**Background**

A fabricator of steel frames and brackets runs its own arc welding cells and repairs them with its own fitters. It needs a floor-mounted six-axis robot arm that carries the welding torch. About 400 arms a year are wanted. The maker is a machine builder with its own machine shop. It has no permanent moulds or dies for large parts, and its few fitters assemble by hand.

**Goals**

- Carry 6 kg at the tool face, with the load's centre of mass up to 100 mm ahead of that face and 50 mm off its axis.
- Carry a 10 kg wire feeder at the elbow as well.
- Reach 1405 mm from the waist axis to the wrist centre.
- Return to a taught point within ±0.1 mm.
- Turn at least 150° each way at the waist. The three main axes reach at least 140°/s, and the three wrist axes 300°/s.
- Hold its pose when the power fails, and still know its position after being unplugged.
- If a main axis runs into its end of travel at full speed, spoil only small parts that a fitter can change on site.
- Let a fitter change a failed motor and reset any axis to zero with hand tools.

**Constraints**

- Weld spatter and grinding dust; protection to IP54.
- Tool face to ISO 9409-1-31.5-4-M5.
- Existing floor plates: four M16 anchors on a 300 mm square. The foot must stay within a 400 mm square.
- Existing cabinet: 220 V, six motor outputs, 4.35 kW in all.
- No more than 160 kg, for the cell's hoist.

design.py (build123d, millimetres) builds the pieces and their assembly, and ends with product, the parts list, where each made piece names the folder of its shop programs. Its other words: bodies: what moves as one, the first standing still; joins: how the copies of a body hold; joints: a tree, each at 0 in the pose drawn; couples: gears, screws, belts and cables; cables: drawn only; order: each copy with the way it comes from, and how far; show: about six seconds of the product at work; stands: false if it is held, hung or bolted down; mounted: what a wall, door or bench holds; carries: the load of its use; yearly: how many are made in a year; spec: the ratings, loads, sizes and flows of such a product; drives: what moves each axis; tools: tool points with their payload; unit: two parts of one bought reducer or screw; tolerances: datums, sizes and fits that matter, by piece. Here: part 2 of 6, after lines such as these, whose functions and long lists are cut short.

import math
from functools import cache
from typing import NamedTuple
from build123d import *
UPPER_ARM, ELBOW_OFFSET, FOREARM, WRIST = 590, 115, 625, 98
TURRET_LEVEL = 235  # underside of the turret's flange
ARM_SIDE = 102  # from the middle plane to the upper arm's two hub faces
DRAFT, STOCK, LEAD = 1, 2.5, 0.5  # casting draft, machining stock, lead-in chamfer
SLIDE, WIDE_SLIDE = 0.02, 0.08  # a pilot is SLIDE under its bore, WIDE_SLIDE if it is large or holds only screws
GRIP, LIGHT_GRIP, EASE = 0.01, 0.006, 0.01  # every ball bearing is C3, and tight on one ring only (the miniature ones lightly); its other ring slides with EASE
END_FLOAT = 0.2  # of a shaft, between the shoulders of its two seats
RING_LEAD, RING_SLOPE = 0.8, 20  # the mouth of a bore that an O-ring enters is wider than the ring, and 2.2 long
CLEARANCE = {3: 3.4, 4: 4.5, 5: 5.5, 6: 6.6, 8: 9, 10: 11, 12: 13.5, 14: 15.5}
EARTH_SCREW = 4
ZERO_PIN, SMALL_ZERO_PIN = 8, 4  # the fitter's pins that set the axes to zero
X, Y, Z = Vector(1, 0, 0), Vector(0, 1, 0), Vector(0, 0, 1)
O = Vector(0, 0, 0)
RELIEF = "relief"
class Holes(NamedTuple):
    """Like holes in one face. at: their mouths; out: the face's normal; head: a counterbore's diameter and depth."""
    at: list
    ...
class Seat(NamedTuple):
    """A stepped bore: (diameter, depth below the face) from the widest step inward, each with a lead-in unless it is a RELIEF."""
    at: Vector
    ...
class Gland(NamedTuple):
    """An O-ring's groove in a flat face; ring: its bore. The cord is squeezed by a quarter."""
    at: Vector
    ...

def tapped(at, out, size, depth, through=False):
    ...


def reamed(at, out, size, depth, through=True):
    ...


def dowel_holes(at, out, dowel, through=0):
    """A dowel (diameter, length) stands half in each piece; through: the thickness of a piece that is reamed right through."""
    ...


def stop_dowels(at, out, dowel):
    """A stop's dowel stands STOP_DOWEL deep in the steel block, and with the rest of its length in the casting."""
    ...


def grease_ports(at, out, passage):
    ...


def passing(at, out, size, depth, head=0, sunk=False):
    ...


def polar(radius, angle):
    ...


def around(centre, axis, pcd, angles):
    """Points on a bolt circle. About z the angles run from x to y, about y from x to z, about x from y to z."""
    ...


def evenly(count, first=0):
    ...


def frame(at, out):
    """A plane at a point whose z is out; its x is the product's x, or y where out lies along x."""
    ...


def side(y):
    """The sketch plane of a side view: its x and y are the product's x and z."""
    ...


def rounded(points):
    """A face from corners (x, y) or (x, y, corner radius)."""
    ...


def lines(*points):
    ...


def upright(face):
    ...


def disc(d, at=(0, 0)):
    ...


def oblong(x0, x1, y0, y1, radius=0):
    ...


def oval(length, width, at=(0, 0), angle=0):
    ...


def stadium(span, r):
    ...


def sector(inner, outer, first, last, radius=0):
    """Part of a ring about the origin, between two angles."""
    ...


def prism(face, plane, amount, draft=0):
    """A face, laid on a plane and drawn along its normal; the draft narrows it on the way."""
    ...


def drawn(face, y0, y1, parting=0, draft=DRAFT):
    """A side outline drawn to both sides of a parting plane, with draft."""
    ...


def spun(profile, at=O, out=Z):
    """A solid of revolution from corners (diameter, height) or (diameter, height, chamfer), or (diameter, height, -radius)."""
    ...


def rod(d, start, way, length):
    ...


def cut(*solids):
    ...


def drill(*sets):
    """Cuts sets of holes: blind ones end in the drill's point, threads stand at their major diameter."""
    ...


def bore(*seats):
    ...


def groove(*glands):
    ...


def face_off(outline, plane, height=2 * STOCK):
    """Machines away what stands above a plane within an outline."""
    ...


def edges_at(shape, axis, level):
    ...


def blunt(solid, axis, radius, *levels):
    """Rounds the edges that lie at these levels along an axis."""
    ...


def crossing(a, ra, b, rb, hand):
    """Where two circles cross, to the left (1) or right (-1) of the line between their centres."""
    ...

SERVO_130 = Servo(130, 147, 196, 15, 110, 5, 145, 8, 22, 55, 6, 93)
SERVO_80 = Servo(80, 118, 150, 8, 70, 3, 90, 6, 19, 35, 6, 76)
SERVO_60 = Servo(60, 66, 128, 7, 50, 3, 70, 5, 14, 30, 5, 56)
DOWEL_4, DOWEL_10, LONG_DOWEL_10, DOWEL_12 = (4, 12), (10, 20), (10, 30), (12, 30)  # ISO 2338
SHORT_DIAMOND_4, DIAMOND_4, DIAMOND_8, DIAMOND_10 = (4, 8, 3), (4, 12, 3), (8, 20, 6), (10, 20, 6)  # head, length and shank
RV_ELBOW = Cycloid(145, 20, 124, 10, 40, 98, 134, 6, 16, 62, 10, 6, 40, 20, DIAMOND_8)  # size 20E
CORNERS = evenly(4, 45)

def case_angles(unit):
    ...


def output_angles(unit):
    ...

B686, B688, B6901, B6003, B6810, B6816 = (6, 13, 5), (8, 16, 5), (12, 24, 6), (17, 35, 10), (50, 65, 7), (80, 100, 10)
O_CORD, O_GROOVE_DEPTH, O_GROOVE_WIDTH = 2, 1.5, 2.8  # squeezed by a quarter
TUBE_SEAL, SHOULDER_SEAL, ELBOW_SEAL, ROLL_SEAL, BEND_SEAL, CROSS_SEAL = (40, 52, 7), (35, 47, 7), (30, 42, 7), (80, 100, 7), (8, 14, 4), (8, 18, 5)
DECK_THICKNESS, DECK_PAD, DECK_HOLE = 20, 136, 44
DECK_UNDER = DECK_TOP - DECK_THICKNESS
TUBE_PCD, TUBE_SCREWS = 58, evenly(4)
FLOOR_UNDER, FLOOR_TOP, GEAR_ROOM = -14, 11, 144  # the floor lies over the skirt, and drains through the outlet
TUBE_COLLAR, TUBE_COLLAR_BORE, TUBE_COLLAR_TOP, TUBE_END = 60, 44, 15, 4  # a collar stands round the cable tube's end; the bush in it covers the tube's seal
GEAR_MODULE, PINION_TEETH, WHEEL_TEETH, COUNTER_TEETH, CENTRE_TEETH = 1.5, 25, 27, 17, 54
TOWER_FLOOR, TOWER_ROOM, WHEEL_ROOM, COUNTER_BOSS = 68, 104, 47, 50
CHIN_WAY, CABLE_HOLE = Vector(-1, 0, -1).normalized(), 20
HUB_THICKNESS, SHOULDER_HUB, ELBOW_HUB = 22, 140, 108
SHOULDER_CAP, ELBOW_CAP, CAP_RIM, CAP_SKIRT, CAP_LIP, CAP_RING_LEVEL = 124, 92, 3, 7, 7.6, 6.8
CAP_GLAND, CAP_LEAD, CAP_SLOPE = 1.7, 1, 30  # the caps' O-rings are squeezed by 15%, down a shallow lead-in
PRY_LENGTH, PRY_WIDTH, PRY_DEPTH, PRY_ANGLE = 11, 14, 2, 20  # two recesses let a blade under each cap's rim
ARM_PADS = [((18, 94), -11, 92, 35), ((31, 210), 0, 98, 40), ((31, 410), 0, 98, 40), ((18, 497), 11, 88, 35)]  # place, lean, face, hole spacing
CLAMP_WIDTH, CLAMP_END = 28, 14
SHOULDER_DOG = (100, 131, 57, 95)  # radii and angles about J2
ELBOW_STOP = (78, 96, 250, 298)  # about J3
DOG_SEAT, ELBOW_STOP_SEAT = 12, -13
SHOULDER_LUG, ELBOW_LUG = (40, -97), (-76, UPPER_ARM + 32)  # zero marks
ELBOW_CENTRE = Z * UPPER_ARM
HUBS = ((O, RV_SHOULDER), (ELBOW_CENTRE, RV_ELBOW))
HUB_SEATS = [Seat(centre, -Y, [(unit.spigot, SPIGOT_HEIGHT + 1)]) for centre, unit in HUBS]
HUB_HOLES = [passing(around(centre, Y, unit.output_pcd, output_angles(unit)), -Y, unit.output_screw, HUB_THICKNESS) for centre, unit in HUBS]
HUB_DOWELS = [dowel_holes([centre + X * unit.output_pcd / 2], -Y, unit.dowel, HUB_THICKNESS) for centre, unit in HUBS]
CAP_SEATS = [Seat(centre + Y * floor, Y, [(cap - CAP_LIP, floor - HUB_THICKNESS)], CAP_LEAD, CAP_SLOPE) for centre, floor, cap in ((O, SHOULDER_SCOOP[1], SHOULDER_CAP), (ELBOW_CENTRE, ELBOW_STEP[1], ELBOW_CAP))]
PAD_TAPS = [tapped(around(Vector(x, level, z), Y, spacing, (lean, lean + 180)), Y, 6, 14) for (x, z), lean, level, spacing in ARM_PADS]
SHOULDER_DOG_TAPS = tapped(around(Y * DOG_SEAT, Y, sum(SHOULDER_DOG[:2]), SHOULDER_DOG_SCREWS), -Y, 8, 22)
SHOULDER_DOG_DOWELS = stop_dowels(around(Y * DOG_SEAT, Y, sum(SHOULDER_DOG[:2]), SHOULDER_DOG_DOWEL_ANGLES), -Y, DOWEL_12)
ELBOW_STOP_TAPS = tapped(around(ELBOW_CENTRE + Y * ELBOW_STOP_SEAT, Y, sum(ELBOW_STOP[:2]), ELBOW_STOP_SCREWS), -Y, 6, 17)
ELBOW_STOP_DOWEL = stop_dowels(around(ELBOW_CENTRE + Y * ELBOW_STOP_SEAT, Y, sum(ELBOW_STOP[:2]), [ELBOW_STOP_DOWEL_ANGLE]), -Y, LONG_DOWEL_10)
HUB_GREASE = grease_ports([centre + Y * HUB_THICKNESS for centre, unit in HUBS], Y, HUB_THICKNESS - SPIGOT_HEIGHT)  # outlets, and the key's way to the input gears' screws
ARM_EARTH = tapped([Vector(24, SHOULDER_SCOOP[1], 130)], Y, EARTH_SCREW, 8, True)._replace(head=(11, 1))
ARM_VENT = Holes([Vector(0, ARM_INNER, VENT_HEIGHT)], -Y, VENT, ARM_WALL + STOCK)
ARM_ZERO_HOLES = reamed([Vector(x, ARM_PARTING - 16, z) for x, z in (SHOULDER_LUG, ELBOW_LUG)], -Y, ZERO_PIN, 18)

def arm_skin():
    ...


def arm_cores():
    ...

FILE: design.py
def pad_face(pad):
    at, lean, level, spacing = pad
    return oval(spacing + 2 * CLAMP_END + 14, CLAMP_WIDTH + 14, at, lean)


def cap_face(seat):
    return seat.steps[0][0] + CAP_LIP + 0.6


def pry_recesses():
    """Their floors, on the side of each cap where its scoop is open."""
    floors = []
    for seat, toward in zip(CAP_SEATS, (90, 270)):
        start = seat.steps[0][0] / 2 + CAP_LEAD + 0.5
        recess = oblong(start, start + PRY_LENGTH, -PRY_WIDTH / 2, PRY_WIDTH / 2, 4.2)
        floors += [side(seat.at.Y - PRY_DEPTH) * Pos(0, seat.at.Z) * Rot(0, 0, toward + s * PRY_ANGLE) * recess for s in (-1, 1)]
    return floors


def shoulder_dog_face():
    return sector(SHOULDER_DOG[0] - 12, SHOULDER_DOG[1] + 12, SHOULDER_DOG[2] - 6, SHOULDER_DOG[3] + 6)


def elbow_stop_face():
    return Pos(0, UPPER_ARM) * sector(ELBOW_STOP[0] - 10, ELBOW_STOP[1] + 15, ELBOW_STOP[2] - 6, ELBOW_STOP[3] + 4)


def make_upper_arm():
    with BuildPart() as arm:
        add(arm_skin())
        cut(arm_cores())
        for centre, d in ((O, SHOULDER_HUB), (ELBOW_CENTRE, ELBOW_HUB)):
            face_off(disc(d + 8), frame(centre, -Y))
        face_off(shoulder_dog_face(), side(DOG_SEAT))
        face_off(elbow_stop_face(), side(ELBOW_STOP_SEAT))
        for pad in ARM_PADS:
            face_off(pad_face(pad), side(pad[2]), -STOCK - 0.5)
        for seat in CAP_SEATS:
            face_off(disc(cap_face(seat)), frame(seat.at, Y))
        bore(*HUB_SEATS, *CAP_SEATS)
        extrude(pry_recesses(), amount=PRY_DEPTH + 1, dir=Y, mode=Mode.SUBTRACT)
        drill(*HUB_HOLES, *HUB_DOWELS, *PAD_TAPS, SHOULDER_DOG_TAPS, SHOULDER_DOG_DOWELS, ELBOW_STOP_TAPS, ELBOW_STOP_DOWEL, HUB_GREASE, ARM_EARTH, ARM_ZERO_HOLES, ARM_VENT)
    return arm.part


PRESSURE_RING, PRESSURE_RING_BORE = 5, 30  # spreads the hub screws' heads over the aluminium


def pressure_ring_outline(hub):
    unit, outside = HUBS[hub][1], math.floor(CAP_SEATS[hub].steps[0][0]) - 1
    holes = [disc(CLEARANCE[unit.output_screw], polar(unit.output_pcd / 2, a)) for a in output_angles(unit)]
    return (disc(outside) - [disc(PRESSURE_RING_BORE), *holes]).face()


def make_shoulder_ring():
    return flat_piece(pressure_ring_outline(0), PRESSURE_RING)


def make_elbow_ring():
    return flat_piece(pressure_ring_outline(1), PRESSURE_RING)


# ================================================================ elbow housing; origin on J3, in the middle plane
ROLL = Z * ELBOW_OFFSET
ELBOW_DISC, BARREL, BARREL_BACK, BARREL_FRONT, NOSE, NOSE_END = 154, 114, -65, -192, 110, -220
ELBOW_FACE = ARM_SIDE - RV_ELBOW.output
PLATE_BACK, BULGE, WEB, RIB_BACK, BAY_SIDE = -5, 59, 50, -18, 38
ELBOW_RECESS, ELBOW_BEVEL, WEB_BLEND = 88, 5, 22
FEEDER_BARS, FEEDER_BAR_WIDTH, FEEDER_TOP, FEEDER_ROOT, FEEDER_ENDS = (-150, -80), 20, 185, 3, (-34, 54)
TOP_PAD, TOP_PAD_FACE, LOW_PAD, LOW_PAD_FACE, PAD_SPACING = (-115, 165), 63, (-160, 71), 56, 30
ELBOW_DOG = (75, 93, 140, 175)
ELBOW_DOG_SCREWS = (147, 168)
ROLL_SEAT_X, ROLL_FLANGE, ROLL_FLANGE_WIDTH, ROLL_OUTPUT_X = -102, 93, 16, -141  # size 20 strain-wave unit
ROLL_CASE_PCD, ROLL_CASE_ANGLES, ROLL_OUTPUT_PCD = 82, evenly(12)[2:10], 32
ROLL_BEARING_X = NOSE_END + 20
ELBOW_FLOOR = 22  # of the reducer's greased room
LOOP_ROOM, LOOP_ROOM_FRONT, LOOP_ROOM_BACK = 102, -191, ROLL_SEAT_X - ROLL_FLANGE_WIDTH  # cored; it leaves the J4 cable loop 15 mm over the reducer
INLET_HOLE = 22
ROLL_ZERO_RADIUS, ROLL_ZERO_X = 60, -204
# The J4 cable loop is laid, clipped and inspected through an opening under the web; its cover lies sunk in the web's edge
SERVICE_TILT, SERVICE_COVER, SERVICE_OPENING, SERVICE_WALL, LEDGE_FRONT = 15, (60, 84), (42, 66), 6, -136
SERVICE_SEAT = Plane((-156.5, 0, 54.5), x_dir=-X.rotate(Axis.Y, SERVICE_TILT), z_dir=-Z.rotate(Axis.Y, SERVICE_TILT))  # x runs forward, z out
CLIP_SEAT_DEPTH, CLIP_SCREW_X = 10, -15.5
SERVICE_SCREWS = [(a * (SERVICE_COVER[0] / 2 - 4.5), b * (SERVICE_COVER[1] / 2 - 4.5)) for a in (-1, 1) for b in (-1, 1)]

ELBOW_SEAT = Seat(Y * ELBOW_FACE, Y, [(RV_ELBOW.body, RV_ELBOW.pilot_height + 1)], RING_LEAD, RING_SLOPE)
ELBOW_MOTOR_SEAT = Seat(O, -Y, [(SERVO_80.pilot, 5), (ELBOW_SEAL[1], 8 + ELBOW_SEAL[2]), (ELBOW_SEAL[0] + 5, ELBOW_FLOOR + 2, RELIEF)])
ROLL_SEAT = Seat(ROLL + X * NOSE_END, -X, [(B6816[1] - GRIP, ROLL_BEARING_X - NOSE_END), (ROLL_FLANGE + 2, ROLL_SEAT_X - 14 - NOSE_END, RELIEF), (ROLL_FLANGE, ROLL_SEAT_X - NOSE_END)])
ROLL_MOTOR_GLAND = Gland(ROLL + X * BARREL_BACK, X, SERVO_60.pilot + 1)  # a rebate round the motor's pilot
ROLL_MOTOR_SEAT = Seat(ROLL_MOTOR_GLAND.at, X, [(ROLL_MOTOR_GLAND.walls[1], ROLL_MOTOR_GLAND.depth, RELIEF), (SERVO_60.pilot, BARREL_BACK - ROLL_SEAT_X)])
ELBOW_TAPS = tapped(around(ELBOW_SEAT.at, Y, RV_ELBOW.case_pcd, case_angles(RV_ELBOW)), Y, RV_ELBOW.case_screw, 17)
ELBOW_MOTOR_TAPS = tapped(around(O, Y, SERVO_80.pcd, CORNERS), -Y, SERVO_80.screw, 14)
ROLL_MOTOR_TAPS = tapped(around(ROLL_MOTOR_SEAT.at, X, SERVO_60.pcd, CORNERS), X, SERVO_60.screw, 11)
ROLL_CASE_HOLES = passing(around(ROLL_MOTOR_SEAT.at + X * STOCK, X, ROLL_CASE_PCD, ROLL_CASE_ANGLES), X, 5, BARREL_BACK + STOCK - ROLL_SEAT_X, 5 + STOCK)
ELBOW_DOG_TAPS = tapped(around(ELBOW_SEAT.at, Y, sum(ELBOW_DOG[:2]), ELBOW_DOG_SCREWS), Y, 6, 17)
ELBOW_DOG_DOWEL = stop_dowels([Vector(ELBOW_LUG[0], ELBOW_FACE, ELBOW_LUG[1] - UPPER_ARM)], Y, LONG_DOWEL_10)  # under the zero hole
FEEDER_TAPS = tapped([Vector(x, y, FEEDER_TOP) for x in FEEDER_BARS for y in (-22, 42)], Z, 6, 11)
TOP_PAD_TAPS = tapped([Vector(TOP_PAD[0] + s * PAD_SPACING / 2, TOP_PAD_FACE, TOP_PAD[1]) for s in (-1, 1)], Y, 5, 10)
LOW_PAD_TAPS = tapped([Vector(LOW_PAD[0] + s * PAD_SPACING / 2, LOW_PAD_FACE, LOW_PAD[1]) for s in (-1, 1)], Y, 4, 8)
HARNESS_INLET = Holes([Vector(LOW_PAD[0], LOW_PAD_FACE, LOW_PAD[1])], Y, INLET_HOLE, 36)
HARNESS_OUTLET = Holes([Vector(BARREL_BACK + STOCK, -28, 52)], X, CABLE_HOLE, 28)
ELBOW_GREASE = grease_ports([Vector(0, PLATE_BACK, 56)], -Y, 36)
ELBOW_EARTH = tapped([Vector(BARREL_BACK + STOCK, -40, 71)], X, EARTH_SCREW, 11)._replace(head=(11, 1))
SERVICE_TAPS = tapped([SERVICE_SEAT.from_local_coords(p) for p in SERVICE_SCREWS], SERVICE_SEAT.z_dir, 3, SERVICE_WALL, True)
FIXED_CLIP_TAP = tapped([SERVICE_SEAT.from_local_coords((CLIP_SCREW_X, 0, -CLIP_SEAT_DEPTH))], SERVICE_SEAT.z_dir, 4, 9, True)
ELBOW_ZERO_HOLE = reamed([ROLL + Vector(ROLL_ZERO_X - 8.5, 0, -ROLL_ZERO_RADIUS)], -X, SMALL_ZERO_PIN, 17)


def touching_disc(point, hand):
    """Where a line from a point touches the elbow's disc."""
    return polar(ELBOW_DISC / 2, math.degrees(math.atan2(point[1], point[0]) + hand * math.acos(ELBOW_DISC / 2 / math.hypot(*point))))


def web_outline():
    """The web under the barrel, with its hollow front edge."""
    return rounded([(BARREL_FRONT - WEB_BLEND, 59), (-116, 50, 120), (BARREL_BACK - 3, -32), (BARREL_BACK + STOCK, -32), (BARREL_BACK + STOCK, ELBOW_OFFSET), (BARREL_FRONT - WEB_BLEND, ELBOW_OFFSET)])


def web_blend():
    """What is taken off the web's front, so that it runs out into the nose."""
    return spun([(NOSE - 1, -BARREL_FRONT - 2, -WEB_BLEND), (2 * NOSE, -BARREL_FRONT - 2), (2 * NOSE, -NOSE_END), (NOSE - 1, -NOSE_END)], ROLL, -X)


def bulge_outline():
    """The plate that carries the reducer and rises to the top of the barrel."""
    top = ELBOW_OFFSET + BARREL / 2 + 1
    front, back = touching_disc((-176, top), 1), touching_disc((BARREL_BACK, top), -1)
    outline = upright(Face(Wire([Edge.make_three_point_arc(front, polar(ELBOW_DISC / 2, 300), back), *lines(back, (BARREL_BACK, top), (-176, top), front)])))
    return outline.fillet_2d(6, outline.vertices().group_by(Axis.Y)[-1])


def motor_bay():
    """The room behind the barrel for the J4 motor."""
    return prism(rounded([(-70, 50), (PLATE_BACK, 50), (BAY_SIDE, 82, 10), (BAY_SIDE, 200), (-70, 200)]), Plane.YZ.offset(BARREL_BACK + STOCK), 140)


def feeder_bar(x, near, far):
    return blunt(drawn(oblong(x - FEEDER_BAR_WIDTH / 2, x + FEEDER_BAR_WIDTH / 2, 150, FEEDER_TOP + STOCK, 4), near, far), Y, 2.4, near, far)

@cache
def elbow_skin():
    with BuildPart() as skin:
        add(spun([(0, -BARREL_BACK - STOCK), (BARREL, -BARREL_BACK - STOCK, -3), (BARREL, -BARREL_FRONT, -2), (NOSE, -BARREL_FRONT + 8, -8), (NOSE, -NOSE_END + STOCK), (0, -NOSE_END + STOCK)], ROLL, -X))
        add([feeder_bar(x, FEEDER_ENDS[0], -FEEDER_ENDS[0]) for x in FEEDER_BARS])
        fillet(skin.edges(Select.NEW), FEEDER_ROOT)
        web = drawn(web_outline(), -WEB, WEB)
        web = web.fillet(4, [e for y in (-WEB, WEB) for e in edges_at(web, Y, y) if e.center().Z < 80 and e.center().X < BARREL_BACK - 3])
        add(web.cut(web_blend(), prism(rounded([(-WEB - 1, 30), (-WEB - 1, 10), (RIB_BACK, -22), (RIB_BACK, -60), (-70, -60), (-70, 30)]), Plane.YZ.offset(-120), 120)))
        add(blunt(drawn(bulge_outline(), PLATE_BACK, BULGE), Y, 3, PLATE_BACK, BULGE))
        cut(prism(elbow_recess(ELBOW_BEVEL), side(PLATE_BACK), PLATE_BACK + STOCK, 60))
        add(blunt(prism(sector(61, ELBOW_DISC / 2 - 4.5, 172, 272, 5), side(0), -RIB_BACK, DRAFT), Y, 3, RIB_BACK))
        add(prism(disc(ELBOW_DISC - 4), side(BULGE - 6), BULGE - 6 - ELBOW_FACE - STOCK, DRAFT))
        add(prism(sector(70, ELBOW_DOG[1] + 1, ELBOW_DOG[2] - 1, ELBOW_DOG[3] - 2, 3), side(BULGE - 6), BULGE - 6 - ELBOW_FACE - STOCK, DRAFT))
        add([feeder_bar(x, *FEEDER_ENDS) for x in FEEDER_BARS])
        add(prism(oblong(TOP_PAD[0] - 25, TOP_PAD[0] + 25, TOP_PAD[1] - 9, TOP_PAD[1] + 6, 3), side(BULGE - 6), BULGE - 6 - TOP_PAD_FACE, DRAFT))
        add(prism(oblong(LOW_PAD[0] - 27, LOW_PAD[0] + 27, LOW_PAD[1] - 13, LOW_PAD[1] + 13, 4), side(30), 30 - LOW_PAD_FACE - STOCK, DRAFT))
        add(spun([(0, 0), (16, 0, -2), (17, 14), (0, 14)], Vector(ROLL_ZERO_X, 0, 50)))  # zero mark of J4
        cut(spun([(0, ELBOW_FLOOR), (116, ELBOW_FLOOR, -6), (119, ELBOW_FACE + 5), (0, ELBOW_FACE + 5)], O, Y))
    return skin.part


@cache
def elbow_room():
    """The barrel's bore and the hollow web that the cables cross."""
    with BuildPart() as room:
        add(rod(ROLL_FLANGE - 2 * STOCK, ROLL + X * (ROLL_SEAT_X - STOCK), -X, ROLL_SEAT_X - NOSE_END))
        add(spun([(0, LOOP_ROOM_FRONT), (LOOP_ROOM, LOOP_ROOM_FRONT, -2), (LOOP_ROOM, LOOP_ROOM_BACK, -2), (0, LOOP_ROOM_BACK)], ROLL, X))
        hollow = (offset(web_outline(), -6, mode=Mode.PRIVATE) & oblong(-183, -84, 26, 85)).face()
        hollow = hollow.fillet_2d(3, hollow.vertices().filter_by(lambda v: v.Y < 27 or v.Y > 84))
        add(prism(hollow, side(-WEB + 7), -2 * WEB + 14).cut(rod(LOOP_ROOM + 8, ROLL + X * LEDGE_FRONT, X, 80)))
        cut(prism(service_outline(SERVICE_COVER, 6, 1), SERVICE_SEAT.offset(-SERVICE_WALL), 20))
        cut(prism(oblong(CLIP_SCREW_X - 9, CLIP_SCREW_X + 5, -7, 7, 3), SERVICE_SEAT, -CLIP_SEAT_DEPTH - 10))
    return room.part


def service_outline(size, more, corner):
    return oblong(-size[0] / 2 - more, size[0] / 2 + more, -size[1] / 2 - more, size[1] / 2 + more, corner)


def service_recess():
    return service_outline(SERVICE_COVER, 0.3, 4.2)


def service_opening():
    return service_outline(SERVICE_OPENING, 0, 6.5)


def grease_boss():
    return prism(disc(19, (0, ELBOW_GREASE.at[0].Z)), side(20), 20 - PLATE_BACK, DRAFT)


def barrel_back_outline():
    return oblong(-50, BAY_SIDE - 1, 82, 163, 11)


def elbow_recess(more=0):
    half = ELBOW_RECESS / 2 + more
    return oblong(-half, half, -half, half, 11 + more)


def low_pad_face():
    return oblong(LOW_PAD[0] - 28, LOW_PAD[0] + 28, LOW_PAD[1] - 14, LOW_PAD[1] + 14, 4.5)


def make_elbow_housing():
    with BuildPart() as elbow:
        add(elbow_skin())
        cut(motor_bay().cut(grease_boss()), elbow_room())
        face_off(disc(210), side(ELBOW_FACE), -STOCK - 0.5)
        face_off(low_pad_face(), side(LOW_PAD_FACE), -2 * STOCK)
        face_off(elbow_recess(), side(0), 8)
        face_off(disc(NOSE + 8), frame(ROLL_SEAT.at, -X))
        face_off(barrel_back_outline(), Plane.YZ.offset(BARREL_BACK))
        face_off(oblong(-170, -60, -50, 70), Plane.XY.offset(FEEDER_TOP))
        face_off(service_recess(), SERVICE_SEAT, 12)
        face_off(service_opening(), SERVICE_SEAT, -CLIP_SEAT_DEPTH)
        bore(ELBOW_SEAT, ELBOW_MOTOR_SEAT, ROLL_SEAT, ROLL_MOTOR_SEAT)
        drill(ELBOW_TAPS, ELBOW_MOTOR_TAPS, ROLL_MOTOR_TAPS, ROLL_CASE_HOLES, ELBOW_DOG_TAPS, FEEDER_TAPS, TOP_PAD_TAPS, LOW_PAD_TAPS, HARNESS_INLET, HARNESS_OUTLET, ELBOW_GREASE, ELBOW_EARTH)
        drill(ELBOW_DOG_DOWEL, SERVICE_TAPS, FIXED_CLIP_TAP, ELBOW_ZERO_HOLE)
    return elbow.part


# ================================================================ forearm cone; origin in its rear face, on J4
CONE_GAP, CONE_LENGTH = 1, 199
CONE_ROOT, CONE_ROOT_LENGTH, CONE_NECK, CONE_TAPER_END, COLLAR, COLLAR_LENGTH = 104, 12, 72, 125, 90, 8
CONE_WALL, CONE_CORE, CONE_PILOT, FORK_PILOT = 5, 43, 52, 48
CONE_LUG_LENGTH = 8
CONE_PCD, COLLAR_PCD, COLLAR_SCREWS = 64, 70, evenly(6)
POCKET_WIDTH, POCKET_FLOOR, POCKET_FRONT, POCKET_BACK = 15, 30.5, 188, 160

CONE_SEATS = [Seat(O, X, [(CONE_PILOT, 5)]), Seat(X * -CONE_LENGTH, -X, [(FORK_PILOT, 5)])]
CONE_TAPS = tapped(around(O, X, CONE_PCD, evenly(6, 30)), X, 6, 14)
COLLAR_HOLES = passing(around(X * -CONE_LENGTH, X, COLLAR_PCD, COLLAR_SCREWS), -X, 5, CONE_LENGTH - POCKET_FRONT)
COLLAR_DOWEL_Z = 32
CONE_DOWELS = [dowel_holes([Y * CONE_PCD / 2], X, DOWEL_4), dowel_holes([Vector(-CONE_LENGTH, 0, COLLAR_DOWEL_Z)], -X, DOWEL_4)]
CONE_ZERO_HOLE = reamed([-Z * ROLL_ZERO_RADIUS], X, SMALL_ZERO_PIN, CONE_LUG_LENGTH)


def cone_skin():
    with BuildPart() as skin:
        flare = CONE_LENGTH - COLLAR_LENGTH
        add(spun([(0, -STOCK), (CONE_ROOT, -STOCK), (CONE_ROOT, CONE_ROOT_LENGTH, -30), (CONE_NECK, CONE_TAPER_END, -60), (CONE_NECK, flare - 9, -12), (COLLAR, flare - 2, -5), (COLLAR, CONE_LENGTH + STOCK), (0, CONE_LENGTH + STOCK)], O, -X))
        add(prism(stadium(20, 8).rotate(Axis.Z, 90).translate((0, 10 - ROLL_ZERO_RADIUS)), Plane.YZ.offset(STOCK), -CONE_LUG_LENGTH - STOCK))  # zero mark
    return skin.part


def cone_core(print_length=0):
    ends = STOCK + print_length
    return spun([(0, -ends), (CONE_CORE, -ends), (CONE_CORE, 19, -3), (CONE_ROOT - 2 * CONE_WALL - 3, 21, -5), (CONE_NECK - 2 * CONE_WALL, CONE_TAPER_END, -60), (CONE_NECK - 2 * CONE_WALL, POCKET_BACK - 16, -8), (CONE_CORE + 5, POCKET_BACK - 2, -8),
                 (CONE_CORE + 5, CONE_LENGTH - 14), (CONE_CORE, CONE_LENGTH - 9), (CONE_CORE, CONE_LENGTH + ends), (0, CONE_LENGTH + ends)], O, -X)


def screw_pocket():
    return oblong(-POCKET_FRONT, -POCKET_BACK, -POCKET_WIDTH / 2, POCKET_WIDTH / 2, 3.2)


def pocket_plane(angle):
    way = around(O, X, 2, [angle])[0]
    return Plane(way * POCKET_FLOOR, x_dir=X, z_dir=way)


def make_forearm_cone():
    with BuildPart() as cone:
        add(cone_skin())
        cut(cone_core(1))
        for seat in CONE_SEATS:
            face_off(disc(150), frame(seat.at, seat.out))
        bore(*CONE_SEATS)
        for angle in COLLAR_SCREWS:
            face_off(screw_pocket(), pocket_plane(angle), 20)
        drill(CONE_TAPS, COLLAR_HOLES, *CONE_DOWELS, CONE_ZERO_HOLE)
    return cone.part


# ================================================================ wrist fork; origin at the wrist centre
FORK_RADIUS, FORK_SPAN, FORK_BACK, FORK_NECK = 45, 149, 188, 80
FORK_END = FOREARM + NOSE_END - CONE_GAP - CONE_LENGTH
FORK_SIDE, FORK_GAP, CHEEK_BOSS, CHEEK_BOSS_FACE = 52, 37, 87, 30
FORK_THROAT = [(62, 22), (78, 48)]  # stops the tilt housing past 120 degrees
BAY_FRONT, BAY_HALF, BAY_END, BAY_CORNER, FORK_BORE = 66.5, 34, 181, (75.5, 21), 40
BELT_PITCH, SMALL_PULLEY, LARGE_PULLEY, BEND_BELT, TWIST_BELT = 5, 20, 30, 410, 280  # HTD 5M
BEND_MOTOR_X, TWIST_MOTOR_X, WRIST_MOTOR_FACE = 142.4, (TWIST_BELT - SMALL_PULLEY * BELT_PITCH) / 2, 40
MOTOR_SIDES = ((BEND_MOTOR_X, 1), (TWIST_MOTOR_X, -1))
EARS = [(x, s, k) for x, s in MOTOR_SIDES for k in (-1, 1)] + [(BEND_MOTOR_X, -1, -1)]  # place, side, and up or down
PLATE_SCREW_Z, PLATE_THICKNESS = 28.5, 4
COVER_SCREWS = [(x, s * 40) for x in (88, 148) for s in (-1, 1)]
INNER_COVER_SCREWS = [(114, 28), (114, -28), (173, 0)]
EAR_UNDER = 42
HATCH_X, HATCH_LENGTH, HATCH_WIDTH, HATCH_SEAT, HATCH_THICKNESS = 124.5, 61, 48, 45.5, 2.5
HATCH_OPENING = [(25, 13), (18.5, 19.5)]  # a quarter of its corners; both motors' sockets stand under it
BEND_UNIT, BEND_UNIT_SEAT, BEND_UNIT_WIDTH, BEND_CASE_PCD, BEND_OUTPUT, BEND_OUTPUT_PCD = 80, 36, 12, 74, 64, 54  # size 17 strain-wave unit
BEND_OUTPUT_ANGLES, BEND_DOWEL_ANGLE, BEND_ZERO_X = evenly(8, 225)[:7], 337.5, -37

BEND_SEAT = Seat(Y * FORK_SIDE, Y, [(BEND_UNIT, FORK_SIDE - BEND_UNIT_SEAT), (BEND_OUTPUT + 2, FORK_SIDE - CHEEK_BOSS_FACE + 1, RELIEF)])
CHEEK_FLOAT = 1  # the reducer alone locates J5 along its axis; the bearing's outer ring floats in the other cheek
CHEEK_SEAT = Seat(-Y * FORK_SIDE, -Y, [(B6810[1] + EASE, FORK_SIDE - FORK_GAP + CHEEK_FLOAT), (B6810[1] - 4, FORK_SIDE - CHEEK_BOSS_FACE + 1, RELIEF)])
BEND_TAPS = tapped(around(Y * BEND_UNIT_SEAT, Y, BEND_CASE_PCD, evenly(8, 22.5)), Y, 3, BEND_UNIT_SEAT - CHEEK_BOSS_FACE, True)
PLATE_TAPS = [tapped([Vector(x, s * WRIST_MOTOR_FACE, k * PLATE_SCREW_Z) for k in (-1, 1)], Y * s, 4, 10, True) for x, s in MOTOR_SIDES]
COVER_TAPS = tapped([Vector(x, -FORK_SIDE, z) for x, z in COVER_SCREWS], -Y, 4, 11)
EAR_HOLES = passing([Vector(x, FORK_SIDE, z) for x, z in INNER_COVER_SCREWS], Y, 4, FORK_SIDE - EAR_UNDER)
FORK_EARTH = tapped([Vector(BEND_MOTOR_X, -WRIST_MOTOR_FACE, -PLATE_SCREW_Z)], -Y, EARTH_SCREW, 10, True)  # on an ear of its own
FORK_TAPS = tapped(around(X * FORK_END, X, COLLAR_PCD, COLLAR_SCREWS), X, 5, 11)
FORK_DOWEL = dowel_holes([Vector(FORK_END, 0, COLLAR_DOWEL_Z)], X, DOWEL_4)
FORK_ZERO_HOLE = reamed([Vector(BEND_ZERO_X, -FORK_SIDE, 0)], -Y, SMALL_ZERO_PIN, FORK_SIDE - CHEEK_BOSS_FACE)  # under the front cover, and plugged
HATCH_SCREWS = [(HATCH_X + a * (HATCH_LENGTH / 2 - 5), b * (HATCH_WIDTH / 2 - 5)) for a in (-1, 1) for b in (-1, 1)]
HATCH_TAPS = tapped([Vector(x, y, HATCH_SEAT) for x, y in HATCH_SCREWS], Z, 3, 7)


def wrist_outline(inset=0):
    """The oval of the fork's sides and of the covers, cut square at the back."""
    return (Pos(FORK_SPAN / 2) * stadium(FORK_SPAN, FORK_RADIUS - inset) & oblong(-60, FORK_BACK - inset, -60, 60)).face()


def bay_outline():
    x, z = BAY_CORNER
    return rounded([(BAY_FRONT, -z, 4), (x, -BAY_HALF, 4), (BAY_END, -BAY_HALF, BAY_HALF - 1), (BAY_END, BAY_HALF, BAY_HALF - 1), (x, BAY_HALF, 4), (BAY_FRONT, z, 4)])


def plate_ear(x, k):
    return oblong(x - 8, x + 8, *sorted((k * 23, k * (BAY_HALF + 6))), 4)


def ear_face(x, k):
    return oblong(x - 12, x + 12, *sorted((k * 17, k * BAY_HALF)), 4.2)


def hatch_opening():
    return rounded([(HATCH_X + a * x, b * y, 6.5) for a, b in ((1, 1), (-1, 1), (-1, -1), (1, -1)) for x, y in HATCH_OPENING[::a * b]])


@cache
def fork_skin():
    with BuildPart() as skin:
        add(drawn(wrist_outline(), -FORK_SIDE - STOCK, FORK_SIDE + STOCK))
        add(spun([(0, FORK_SPAN), (2 * FORK_RADIUS - 1, FORK_SPAN), (2 * FORK_RADIUS - 1, FORK_BACK + 0.3, -1), (FORK_NECK, FORK_BACK + 1.5, -1.5), (FORK_NECK, FORK_END + STOCK), (FORK_PILOT + 8, FORK_END + 4 + STOCK), (0, FORK_END + 4 + STOCK)], O, X))
        add(drawn(oblong(HATCH_X - HATCH_LENGTH / 2, HATCH_X + HATCH_LENGTH / 2, 40, HATCH_SEAT + STOCK, 2), -HATCH_WIDTH / 2, HATCH_WIDTH / 2))
        add(drawn(oblong(177, FORK_BACK - 1, 36, 46.5, 1.5), -8, 8))  # small pad on top, at the back
        add(drawn(oblong(-11, 12, 38, 47.3, 2), -FORK_SIDE + 3, FORK_SIDE - 3))  # zero mark of J5
        add(drawn(oblong(19, 43, -47.3, -38, 2), -FORK_SIDE + 3, FORK_SIDE - 3))
    return skin.part


def fork_gap(reach=60):
    """The room between the cheeks."""
    (x0, z0), (x1, z1) = FORK_THROAT
    outline = rounded([(-reach, -reach), (x1, -reach), (x1, -z1), (x0, -z0, 10), (x0, z0, 10), (x1, z1), (x1, reach), (-reach, reach)])
    return prism(outline, side(FORK_GAP), 2 * FORK_GAP).cut(*(rod(CHEEK_BOSS, Y * s * CHEEK_BOSS_FACE, Y * s, 10) for s in (-1, 1)))


@cache
def fork_bay():
    """The motors' room, with the ears that carry their plates, and the cable way through the neck."""
    with BuildPart() as bay:
        add(prism(bay_outline(), side(FORK_SIDE + STOCK), 2 * (FORK_SIDE + STOCK)))
        cut(*(prism(plate_ear(x, k), side(s * (WRIST_MOTOR_FACE - 10)), -s * (10 + STOCK)) for x, s, k in EARS))
        for x, z in INNER_COVER_SCREWS:
            cut(prism(oval(22, 12, (x, z + math.copysign(5, z)) if z else (x + 5, 0), 90 * bool(z)), side(EAR_UNDER), -20))
        add(rod(FORK_BORE, X * (BAY_END - 12), X, FORK_END + 4 + STOCK - BAY_END + 12))
    return bay.part


def make_wrist_fork():
    with BuildPart() as fork:
        add(fork_skin())
        cut(fork_gap(), fork_bay())
        for s in (-1, 1):
            face_off(oblong(-60, 200, -60, 60), side(s * FORK_SIDE), -s * 2 * STOCK)
        for x, s, k in EARS:
            face_off(ear_face(x, k), side(s * WRIST_MOTOR_FACE), -s * 15)
        cut(spun([(FORK_PILOT - WIDE_SLIDE, 0), (100, 0), (100, 10), (0, 10), (0, 4), (FORK_PILOT - WIDE_SLIDE, 4, LEAD)], X * FORK_END, X))
        face_off(oblong(HATCH_X - 40, HATCH_X + 40, -35, 35), Plane.XY.offset(HATCH_SEAT))
        cut(prism(hatch_opening(), Plane.XY.offset(HATCH_SEAT), BAY_HALF - 1 - HATCH_SEAT))
        bore(BEND_SEAT, CHEEK_SEAT)
        drill(BEND_TAPS, *PLATE_TAPS, COVER_TAPS, EAR_HOLES, FORK_EARTH, FORK_TAPS, FORK_DOWEL, FORK_ZERO_HOLE, HATCH_TAPS)
    return fork.part


# ---------------------------------------------------------------- oval covers; origin on J5, in the sealing face; z points out
COVER_HEIGHT, COVER_EDGE, COVER_SKIN, COVER_WALL, COVER_SEAT, COVER_BOSS = 25, 8, 2.5, 4, 8, 12
GASKET, REBATE_DEPTH, REBATE_WIDTH = 1.5, 1, 2.5  # the rim seats on the fork, and the foam is squeezed by a third
COVER_HOLES = passing([Vector(x, y, 0) for x, y in COVER_SCREWS], -Z, 4, COVER_SEAT)
INNER_COVER_TAPS = tapped([Vector(x, y, 0) for x, y in INNER_COVER_SCREWS], -Z, 4, 11.5)


def cover_outline():
    outline = wrist_outline(0.5)
    return outline.fillet_2d(9, outline.vertices().filter_by(lambda v: v.X > FORK_BACK - 2))


def cover_hollow(screws, wider=0):
    """The belt's room, round the bosses of the screws."""
    boss = COVER_BOSS - 2 * wider
    bosses = [Pos(x, y) * Rot(0, 0, math.copysign(90, y) * bool(y)) * (disc(boss) if abs(y) > BAY_HALF else oval(boss + 18, boss, (9, 0))) for x, y in screws]
    hollow = (wrist_outline(0.5 + COVER_WALL - wider) - bosses).face()
    sharp = [v for v in hollow.vertices() if len({round(abs(e.tangent_at(Vector(v)).X), 3) for e in hollow.edges() if min((e @ 0 - Vector(v)).length, (e @ 1 - Vector(v)).length) < 1e-4}) > 1]
    return hollow.fillet_2d(6.5 + wider, sharp)


def cover_rebate(screws):
    return cover_hollow(screws, REBATE_WIDTH)


def cover_notch(x, y):
    return oval(25, 9, (x, y + math.copysign(8, y)), 90)


def oval_cover(screws):
    with BuildPart() as cover:
        extrude(cover_outline(), amount=COVER_HEIGHT)
        fillet(cover.edges().group_by(Axis.Z)[-1], COVER_EDGE)
        cut(blunt(prism(cover_hollow(screws), Plane.XY, COVER_HEIGHT - COVER_SKIN), Z, 3, COVER_HEIGHT - COVER_SKIN))
        extrude(cover_rebate(screws), amount=REBATE_DEPTH, dir=Z, mode=Mode.SUBTRACT)
    return cover.part


def make_front_cover():
    with BuildPart() as cover:
        add(oval_cover(COVER_SCREWS))
        cut(*(prism(cover_notch(*p), Plane.XY.offset(COVER_SEAT), COVER_HEIGHT) for p in COVER_SCREWS))
        drill(COVER_HOLES)
    return cover.part


def make_back_cover():
    with BuildPart() as cover:
        add(oval_cover(INNER_COVER_SCREWS))
        drill(INNER_COVER_TAPS)
    return cover.part


def gasket_outline(screws):
    return (cover_rebate(screws) - cover_hollow(screws)).face()


def flat_piece(outline, thickness):
    with BuildPart() as piece:
        extrude(outline, amount=thickness, dir=Z)
    return piece.part


def make_front_gasket():
    return flat_piece(gasket_outline(COVER_SCREWS), GASKET)


def make_back_gasket():
    return flat_piece(gasket_outline(INNER_COVER_SCREWS), GASKET)


HATCH_HOLES = passing([Vector(x - HATCH_X, y, HATCH_THICKNESS) for x, y in HATCH_SCREWS], Z, 3, HATCH_THICKNESS, sunk=True)


def hatch_outline():
    return oblong(-HATCH_LENGTH / 2, HATCH_LENGTH / 2, -HATCH_WIDTH / 2, HATCH_WIDTH / 2, 4)


def make_hatch():
    with BuildPart() as hatch:
        extrude(hatch_outline(), amount=HATCH_THICKNESS)
        drill(HATCH_HOLES)
    return hatch.part


SERVICE_HOLES = passing([Vector(x, y, HATCH_THICKNESS) for x, y in SERVICE_SCREWS], Z, 3, HATCH_THICKNESS, sunk=True)


def service_cover_outline():
    return service_outline(SERVICE_COVER, 0, 4)


def make_service_cover():
    with BuildPart() as cover:
        extrude(service_cover_outline(), amount=HATCH_THICKNESS)
        drill(SERVICE_HOLES)
    return cover.part


# ---------------------------------------------------------------- tilt housing; origin at the wrist centre
TILT_BARREL, TILT_HUB_END, TILT_FRONT, TILT_HUB_HALF, TILT_FLAT, TILT_RELIEF = 80, 31, 70, 28, 35, 46
TWIST_UNIT, TWIST_UNIT_END, TWIST_PILOT, TWIST_PILOT_DEPTH, TWIST_CASE_PCD, TWIST_OUTPUT_PCD = 70, 88, 52, 10, 62, 48  # size 20 strain-wave unit
TRUNNION_PILOT, TRUNNION_PCD, BEND_SPIGOT, MITRE_BACK = 30, 40, 44, 21
RIDGE_HEIGHT, RIDGE_HALF, RIDGE_BLEND, RUN_OUT = 1.5, 5, 10.5, 20  # a pad on top, with the zero mark of J6, and a rib below
TOP_PAD_END, RIB_FRONT = -54, -61
ZERO_NOTCH = 1  # depth of the two marks of J6
MITRE_PORT_ANGLE = 67.5  # between two of the reducer's screws
TWIST_BEARINGS = (23, TILT_FRONT - TWIST_PILOT_DEPTH - B6901[2])

TILT_BEND_SEAT = Seat(Y * TILT_HUB_HALF, Y, [(BEND_SPIGOT, 2), (B686[1] + EASE, 2 + B686[2] + END_FLOAT), (B686[1] - 3, 9, RELIEF)])
TRUNNION_SEAT = Seat(-Y * TILT_HUB_HALF, -Y, [(TRUNNION_PILOT, 8), (TRUNNION_PILOT - 2, TILT_HUB_HALF + 14, RELIEF)])
TWIST_SEAT = Seat(-X * TILT_FRONT, -X, [(TWIST_PILOT, TWIST_PILOT_DEPTH), (B6901[1] + EASE, TILT_FRONT - TWIST_BEARINGS[0] + END_FLOAT), (B6901[1] - 2, TILT_FRONT - 8, RELIEF)])
TILT_GLANDS = {name: Gland(seat.at, seat.out, ring) for name, seat, ring in (("Bend output", TILT_BEND_SEAT, 46), ("Trunnion", TRUNNION_SEAT, 33), ("Twist case", TWIST_SEAT, 54))}  # inside the bolt circles
BEND_OUTPUT_HOLES = passing(around(-Y * TILT_HUB_HALF, Y, BEND_OUTPUT_PCD, BEND_OUTPUT_ANGLES), -Y, 3, 2 * TILT_HUB_HALF, 2 * TILT_HUB_HALF - 8)
TRUNNION_TAPS = tapped(around(-Y * TILT_HUB_HALF, Y, TRUNNION_PCD, evenly(4, 22.5)), -Y, 3, 8)
TWIST_TAPS = tapped(around(-X * TILT_FRONT, X, TWIST_CASE_PCD, evenly(8, 22.5)), -X, 3, 9)
TILT_DOWEL = dowel_holes(around(Y * TILT_HUB_HALF, Y, BEND_OUTPUT_PCD, [BEND_DOWEL_ANGLE]), Y, DIAMOND_4)
TILT_ZERO_HOLE = reamed([Vector(BEND_ZERO_X, -TILT_HUB_HALF, 0)], -Y, SMALL_ZERO_PIN, 7, False)
MITRE_GREASE = grease_ports(around(O, Y, TILT_BARREL, [MITRE_PORT_ANGLE]), around(O, Y, 2, [MITRE_PORT_ANGLE])[0], (TILT_BARREL - TRUNNION_PILOT) / 2 + 3)
TILT_NOTCH_AT = Vector(-TILT_FRONT, 0, TILT_BARREL / 2 + RIDGE_HEIGHT + SMALL_ZERO_PIN / 2 - ZERO_NOTCH)


def tilt_hub_outline():
    r = TILT_BARREL / 2
    return rounded([(-TILT_HUB_END, -r), (r, -r, r), (r, r, r), (-TILT_HUB_END, r)])


def tilt_nose_outline(rib=True):
    """Round between two flats, with a ridge on top and, behind the rib's front, one below."""
    r, corner = TILT_BARREL / 2, Vector(RIDGE_HALF, TILT_BARREL / 2 + RIDGE_HEIGHT)
    flat, centre = Vector(TILT_FLAT, math.sqrt(r * r - TILT_FLAT ** 2)), crossing(O, r + RIDGE_BLEND, corner, RIDGE_BLEND, -1)
    foot = centre.normalized() * r
    arc = lambda about, p, q: Edge.make_three_point_arc(p, about + ((p + q) / 2 - about).normalized() * (p - about).length, q)
    flank = [arc(O, flat, foot), arc(centre, foot, corner)]
    ridged = [*flank, Edge.make_line(corner, (-corner.X, corner.Y)), *(e.mirror(Plane.YZ) for e in flank)]
    below = ridged if rib else [arc(O, flat, Vector(-flat.X, flat.Y))]
    return upright(Face(Wire([*ridged, *(e.mirror(Plane.XZ) for e in below), *(Edge.make_line((s * flat.X, flat.Y), (s * flat.X, -flat.Y)) for s in (-1, 1))])))


RIDGE_ENDS = ((TOP_PAD_END, 1), (-TILT_HUB_END, -1))  # where each ridge has run out, and its side


def make_tilt_housing():
    with BuildPart() as housing:
        extrude(side(0) * tilt_hub_outline(), amount=TILT_HUB_HALF, both=True)
        add(prism(tilt_nose_outline(False), Plane.YZ.offset(-TILT_FRONT), TILT_FRONT + RIB_FRONT))
        add(prism(tilt_nose_outline(), Plane.YZ.offset(RIB_FRONT), -RIB_FRONT - TILT_HUB_END))
        cut(*(prism(oval(RUN_OUT - end, RUN_OUT, (end / 2, k * (TILT_BARREL + RUN_OUT) / 2)), side(TILT_FLAT), 2 * TILT_FLAT) for end, k in RIDGE_ENDS))
        cut(rod(SMALL_ZERO_PIN, TILT_NOTCH_AT, X, TILT_FRONT + TOP_PAD_END))
        cut(*(rod(2 * TILT_RELIEF, Y * s * TILT_HUB_HALF, Y * s, 10) for s in (-1, 1)))
        bore(TILT_BEND_SEAT, TRUNNION_SEAT, TWIST_SEAT)
        groove(*TILT_GLANDS.values())
        drill(BEND_OUTPUT_HOLES, TRUNNION_TAPS, TWIST_TAPS, TILT_DOWEL, TILT_ZERO_HOLE, MITRE_GREASE)
    return housing.part


# ================================================================ gears and shafts; each stands on z = 0 about its axis
BACKLASH = 0.03
END_WASHER, END_WASHER_THICKNESS = 28, 3
PINION_LENGTH, PINION_HUB, GEAR_WIDTH = 48.5, 32, 16
WHEEL_BORE, WHEEL_HUB, WHEEL_HUB_LENGTH, WHEEL_KEY = 15, 26, 12, 5
WHEEL_HUB_CHAMFER = 2  # the hub presses on its bearing's inner ring, and clears the seal
CENTRE_BORE, CENTRE_HUB, CENTRE_KEY, CENTRE_LEVEL = 50, 55, 8, -31
COUNTER_LEVEL, COUNTER_WIDTH = -33, 18
KEY_DEPTH = {3: (1.8, 1.4), 5: (3, 2.3), 6: (3.5, 2.8), 8: (4, 3.3)}  # DIN 6885: in the shaft, in the hub
COUNTER_KEY_LENGTH, COUNTER_KEY_AT = 18, TOWER_FLOOR + 15 - COUNTER_LEVEL


def tip(teeth):
    return GEAR_MODULE * (teeth + 2)


def tooth_outline(teeth, module=GEAR_MODULE, backlash=BACKLASH):
    """Involute teeth of 20 degrees, the first on +x."""
    pitch, angle = module * teeth / 2, math.radians(20)
    base, root, top = pitch * math.cos(angle), pitch - 1.25 * module, pitch + module
    involute = lambda r: math.tan(math.acos(min(base / r, 1))) - math.acos(min(base / r, 1))
    half = lambda r: math.degrees((math.pi * module / 2 - backlash) / (2 * pitch) + involute(pitch) - involute(r))
    start, edges = max(base, root), []
    for at in evenly(teeth):
        for s in (-1, 1):
            edges.append(Edge.make_three_point_arc(*(polar(r, at + s * half(r)) for r in (start, (start + top) / 2, top))))
            edges += lines(polar(root, at + s * half(root)), polar(start, at + s * half(start))) if start > root else []
        edges.append(Edge.make_three_point_arc(polar(top, at - half(top)), polar(top, at), polar(top, at + half(top))))
        edges.append(Edge.make_three_point_arc(polar(root, at + half(root)), polar(root, at + 180 / teeth), polar(root, at + 360 / teeth - half(root))))
    return upright(Face(Wire(edges)))


def cut_teeth(teeth, width):
    cut(prism((disc(tip(teeth) + 2) - tooth_outline(teeth)).face(), Plane.XY, width))


def keyway_reach(bore_d, key):
    return bore_d / 2 + KEY_DEPTH[key][1]


def cut_keyway(bore_d, key, length):
    cut(prism(oblong(0, keyway_reach(bore_d, key), -key / 2, key / 2), Plane.XY, length))


def gear_profile(teeth, bore_d, hub, length, hub_chamfer=LEAD):
    return [(bore_d, 0, LEAD), (tip(teeth), 0, LEAD), (tip(teeth), GEAR_WIDTH, LEAD), (hub, GEAR_WIDTH), (hub, length, hub_chamfer), (bore_d, length, LEAD)]


PINION = (PINION_TEETH, SERVO_130.shaft + SLIDE, PINION_HUB, PINION_LENGTH)
COUNTER_WHEEL = (WHEEL_TEETH, WHEEL_BORE, WHEEL_HUB, GEAR_WIDTH + WHEEL_HUB_LENGTH, WHEEL_HUB_CHAMFER)
CENTRE_WHEEL = (CENTRE_TEETH, CENTRE_BORE + SLIDE, CENTRE_HUB, FLOOR_UNDER - CENTRE_LEVEL)


def keyed_gear(sizes, key):
    teeth, bore_d, hub, length, *_ = sizes
    with BuildPart() as gear:
        add(spun(gear_profile(*sizes)))
        cut_teeth(teeth, GEAR_WIDTH)
        cut_keyway(bore_d, key, length)
    return gear.part


def make_waist_pinion():
    return keyed_gear(PINION, SERVO_130.key)

def make_counter_wheel():
    return keyed_gear(COUNTER_WHEEL, WHEEL_KEY)


def make_centre_wheel():
    return keyed_gear(CENTRE_WHEEL, CENTRE_KEY)


COUNTER_SHOULDER, COUNTER_STEP = FLOOR_UNDER + 4 - COUNTER_LEVEL, TOWER_FLOOR - 0.5 - COUNTER_LEVEL
COUNTER_LENGTH = COUNTER_STEP + COUNTER_WHEEL[3]
COUNTER_ROUNDS = [(B6003[0] + GRIP, COUNTER_SHOULDER, COUNTER_SHOULDER + B6003[2]), (B6003[0] - 0.1, COUNTER_SHOULDER + B6003[2], COUNTER_STEP - B6003[2]),
                  (B6003[0] + GRIP, COUNTER_STEP - B6003[2], COUNTER_STEP), (WHEEL_BORE - SLIDE, COUNTER_STEP, COUNTER_LENGTH)]  # ground: a bearing's seat, a relief, the other's seat, the wheel's seat


def countershaft_profile(rounds):
    *journals, (last, step, _), (wheel, _, end) = rounds
    return [(0, 0), (tip(COUNTER_TEETH), 0, LEAD), (tip(COUNTER_TEETH), COUNTER_WIDTH, LEAD), (21, COUNTER_WIDTH), (21, COUNTER_SHOULDER), *((d, z) for d, *span in journals for z in span),
            (last, step), (last, COUNTER_STEP, LEAD), (wheel, COUNTER_STEP), (wheel, end, LEAD), (0, end)]


COUNTER_TAP = tapped([Z * COUNTER_LENGTH], Z, 5, 11)


def counter_keyseat():
    return oval(COUNTER_KEY_LENGTH, WHEEL_KEY, (0, COUNTER_KEY_AT), 90)


def make_countershaft():
    with BuildPart() as shaft:
        add(spun(countershaft_profile(COUNTER_ROUNDS)))
        cut_teeth(COUNTER_TEETH, COUNTER_WIDTH)
        face_off(counter_keyseat(), Plane.YZ.offset(WHEEL_BORE / 2 - KEY_DEPTH[WHEEL_KEY][0]))
        drill(COUNTER_TAP)
    return shaft.part


SPACER_BORE, SPACER_OUTSIDE = 17.5, 22
BEARING_SPAN = TOWER_FLOOR - B6003[2] - (FLOOR_UNDER + 4 + B6003[2])
BEARING_SPACER = [(SPACER_BORE, 0, 0.3), (SPACER_OUTSIDE, 0, 0.3), (SPACER_OUTSIDE, BEARING_SPAN, 0.3), (SPACER_BORE, BEARING_SPAN, 0.3)]


def make_bearing_spacer():
    """The counter wheel's screw clamps the two inner rings through it, so its pull doesn't pass the balls."""
    return turned_piece(BEARING_SPACER)


def end_washer_outline():
    return (disc(END_WASHER) - disc(CLEARANCE[5])).face()


def make_end_washer():
    return flat_piece(end_washer_outline(), END_WASHER_THICKNESS)


TUBE_FLANGE, TUBE_FLANGE_THICKNESS, TUBE_BORE, TUBE_SPIGOT, TUBE_SHOULDER = 68, 4, 36, DECK_HOLE - 0.04, 16
TUBE_LENGTH = TURRET_LEVEL + TUBE_END - DECK_UNDER + TUBE_FLANGE_THICKNESS
CABLE_TUBE = [(TUBE_BORE, 0, LEAD), (TUBE_FLANGE, 0, LEAD), (TUBE_FLANGE, TUBE_FLANGE_THICKNESS), (TUBE_SPIGOT, TUBE_FLANGE_THICKNESS), (TUBE_SPIGOT, TUBE_SHOULDER, LEAD), (TUBE_SEAL[0], TUBE_SHOULDER), (TUBE_SEAL[0], TUBE_LENGTH, 0.8), (TUBE_BORE, TUBE_LENGTH, LEAD)]
TUBE_HOLES = passing(around(O, Z, TUBE_PCD, TUBE_SCREWS), -Z, 4, TUBE_FLANGE_THICKNESS)


def make_cable_tube():
    with BuildPart() as tube:
        add(spun(CABLE_TUBE))
        drill(TUBE_HOLES)
    return tube.part


LINER_BORE, LINER_OUTSIDE, LINER_FLANGE, LINER_LIP = 32, TUBE_BORE + 0.08, TUBE_SEAL[0] - 0.5, 2
TUBE_LINER = [(LINER_BORE, -LINER_LIP, 1), (LINER_OUTSIDE, -LINER_LIP, 0.3), (LINER_OUTSIDE, TUBE_LENGTH), (LINER_FLANGE, TUBE_LENGTH), (LINER_FLANGE, TUBE_LENGTH + LINER_LIP, LEAD), (LINER_BORE, TUBE_LENGTH + LINER_LIP, 1.5)]


def make_tube_liner():
    """It stands out at both ends of the cable tube, so the cables touch no steel."""
    return turned_piece(TUBE_LINER)


def cap_profile(d):
    """A dished plug; an O-ring holds it in the hub's opening, and it is prised out by its rim."""
    skirt = d - CAP_LIP - 0.2
    return [(0, 0), (d, 0, 1), (d, CAP_RIM), (skirt, CAP_RIM), (skirt, CAP_RIM + CAP_SKIRT, LEAD), (skirt - 9, CAP_RIM + CAP_SKIRT), (skirt - 9, CAP_RIM), (0, CAP_RIM)]


def cap_ring(d):
    return round(d - CAP_LIP - 2 * CAP_GLAND, 1)


def joint_cap(d):
    with BuildPart() as cap:
        add(spun(cap_profile(d)))
        turn_groove(cap_ring(d), CAP_RING_LEVEL, O_GROOVE_WIDTH)
    return cap.part


def turned_piece(profile, *holes):
    with BuildPart() as piece:
        add(spun(profile))
        drill(*holes)
    return piece.part


def make_shoulder_cap():
    return joint_cap(SHOULDER_CAP)


def make_elbow_cap():
    return joint_cap(ELBOW_CAP)


ROLL_SPIGOT, ROLL_TUBE, ROLL_BORE, ROLL_PLATE = 20, 52, 44, 7
ROLL_LENGTH = ROLL_OUTPUT_X - NOSE_END + CONE_GAP
ROLL_HEAD = ROLL_OUTPUT_X - ROLL_BEARING_X - 2
ROLL_SHAFT = [(ROLL_SPIGOT + SLIDE, 0, LEAD), (ROLL_TUBE, 0, LEAD), (ROLL_TUBE, ROLL_HEAD), (B6816[0] - SLIDE, ROLL_HEAD, 1), (B6816[0] - SLIDE, ROLL_LENGTH, LEAD), (CONE_PILOT - WIDE_SLIDE, ROLL_LENGTH), (CONE_PILOT - WIDE_SLIDE, ROLL_LENGTH + 4, LEAD),
              (ROLL_BORE, ROLL_LENGTH + 4, LEAD), (ROLL_BORE, ROLL_PLATE), (ROLL_SPIGOT + SLIDE, ROLL_PLATE)]
ROLL_HOLES = passing(around(O, Z, ROLL_OUTPUT_PCD, evenly(6)), -Z, 5, ROLL_PLATE)
ROLL_HEAD_HOLES = passing(around(Z * ROLL_LENGTH, Z, CONE_PCD, evenly(6, 30)), Z, 6, ROLL_LENGTH - ROLL_HEAD)
ROLL_DOWEL_ANGLE = 30
ROLL_DOWELS = [dowel_holes(around(O, Z, ROLL_OUTPUT_PCD, [ROLL_DOWEL_ANGLE]), -Z, DIAMOND_4, ROLL_PLATE), dowel_holes([Vector(CONE_PCD / 2, 0, ROLL_LENGTH)], Z, DOWEL_4)]
CLIP_BORE, CLIP_LOOP, CLIP_WIDTH, CLIP_TAB, CLIP_REACH = 13, 16.5, 9, 1.2, 17  # rubber-lined clip DIN 3016-1, 1.5 under the wrist's five cables as they nest; the reach runs from its screw to its loop
FIXED_LEG, MOVING_LEG = -126.5, -182  # of the J4 cable loop, from J3
LOOP_LEVEL, CLIP_FLAT = ROLL_OUTPUT_X - MOVING_LEG, ROLL_TUBE / 2 - 0.5
MOVING_CLIP_TAP = tapped([Vector(0, CLIP_FLAT, LOOP_LEVEL - CLIP_REACH)], Y, 4, CLIP_FLAT - ROLL_BORE / 2 + 0.2, True)


def roll_window():
    """A quarter turn on from the clip, so the cables lie still in it."""
    return oblong(-15, 15, LOOP_LEVEL - 12, LOOP_LEVEL + 13, 8)


def clip_flat():
    return oblong(-10, 10, LOOP_LEVEL - CLIP_REACH - 6, LOOP_LEVEL + 6)


def make_roll_shaft():
    with BuildPart() as shaft:
        add(spun(ROLL_SHAFT))
        cut(prism(roll_window(), Plane.YZ, ROLL_TUBE))
        face_off(clip_flat(), side(CLIP_FLAT), -1)
        drill(ROLL_HOLES, ROLL_HEAD_HOLES, *ROLL_DOWELS, MOVING_CLIP_TAP)
    return shaft.part


# ---------------------------------------------------------------- wrist drive
WRIST_SHAFT, FLAT_LEVEL = 8, 3.5  # the flats drive the wave generators
WRIST_KEY, WRIST_KEY_LENGTH = 3, 10  # JIS B 1301, as on the motors' 8 mm shafts; a key drives every pulley and mitre gear, and a set screw a quarter turn from it only keeps the hub in its place
SEAT_688, JOURNAL_688, SHAFT_END = B688[1] + EASE, B688[0] + LIGHT_GRIP, WRIST_SHAFT - EASE  # a bearing slides along a shaft's end, and is tight only on its journal
# A belt runs on the same track of teeth of both its pulleys, between the motor pulley's flange and the driven one's
TRACK_LEVEL, TRACK_WIDTH, PULLEY_FLANGE, PULLEY_HUB, PULLEY_HUB_LENGTH, BELT_WIDTH, BELT_BACK = 57, 10.5, 1, 16, 5, 9, 1.7
PULLEY_COLLAR = PULLEY_HUB_LENGTH + PULLEY_FLANGE
PULLEY_LENGTH, PULLEY_TOP = PULLEY_COLLAR + TRACK_WIDTH, TRACK_LEVEL + TRACK_WIDTH + PULLEY_COLLAR
BEND_CAP_SEAT = BEND_UNIT_SEAT + BEND_UNIT_WIDTH
BEND_SHAFT_FOOT = TILT_HUB_HALF - 2 - B686[2]
BEND_CAP_BOSS, BEND_CAP_LOW, BEND_CAP_PLATE, BEND_CAP_TOP = 24, -2.5, 4, 8
BEND_CAP = [(SEAT_688, BEND_CAP_LOW, LEAD), (BEND_CAP_BOSS, BEND_CAP_LOW, LEAD), (BEND_CAP_BOSS, 0), (BEND_UNIT - 0.04, 0, LEAD), (BEND_UNIT - 0.04, BEND_CAP_PLATE, LEAD), (BEND_CAP_BOSS, BEND_CAP_PLATE), (BEND_CAP_BOSS, BEND_CAP_TOP, LEAD),
            (BEND_SEAL[1], BEND_CAP_TOP, LEAD), (BEND_SEAL[1], BEND_CAP_TOP - BEND_SEAL[2]), (12, BEND_CAP_TOP - BEND_SEAL[2]), (12, BEND_CAP_LOW + B688[2]), (SEAT_688, BEND_CAP_LOW + B688[2])]
BEND_CAP_HOLES = passing(around(O, Z, BEND_CASE_PCD, evenly(8, 22.5)), -Z, 3, BEND_CAP_PLATE)
BEND_GENERATOR = (4, 18)  # its ends, from the cap; it is held between the shaft's collar and a retaining washer
E_CLIP = (6, 12, 0.7)  # DIN 6799: groove, outside, thickness
BEND_COLLAR = (BEND_CAP_SEAT - BEND_GENERATOR[0] - BEND_SHAFT_FOOT, BEND_CAP_SEAT + BEND_CAP_LOW - BEND_SHAFT_FOOT)
BEND_GROOVE = (E_CLIP[0], BEND_CAP_SEAT - BEND_GENERATOR[1] - BEND_SHAFT_FOOT - (E_CLIP[2] + 0.05) / 2, E_CLIP[2] + 0.05)  # diameter, height of its middle, width
BEND_SHAFT_LENGTH = PULLEY_TOP - BEND_SHAFT_FOOT
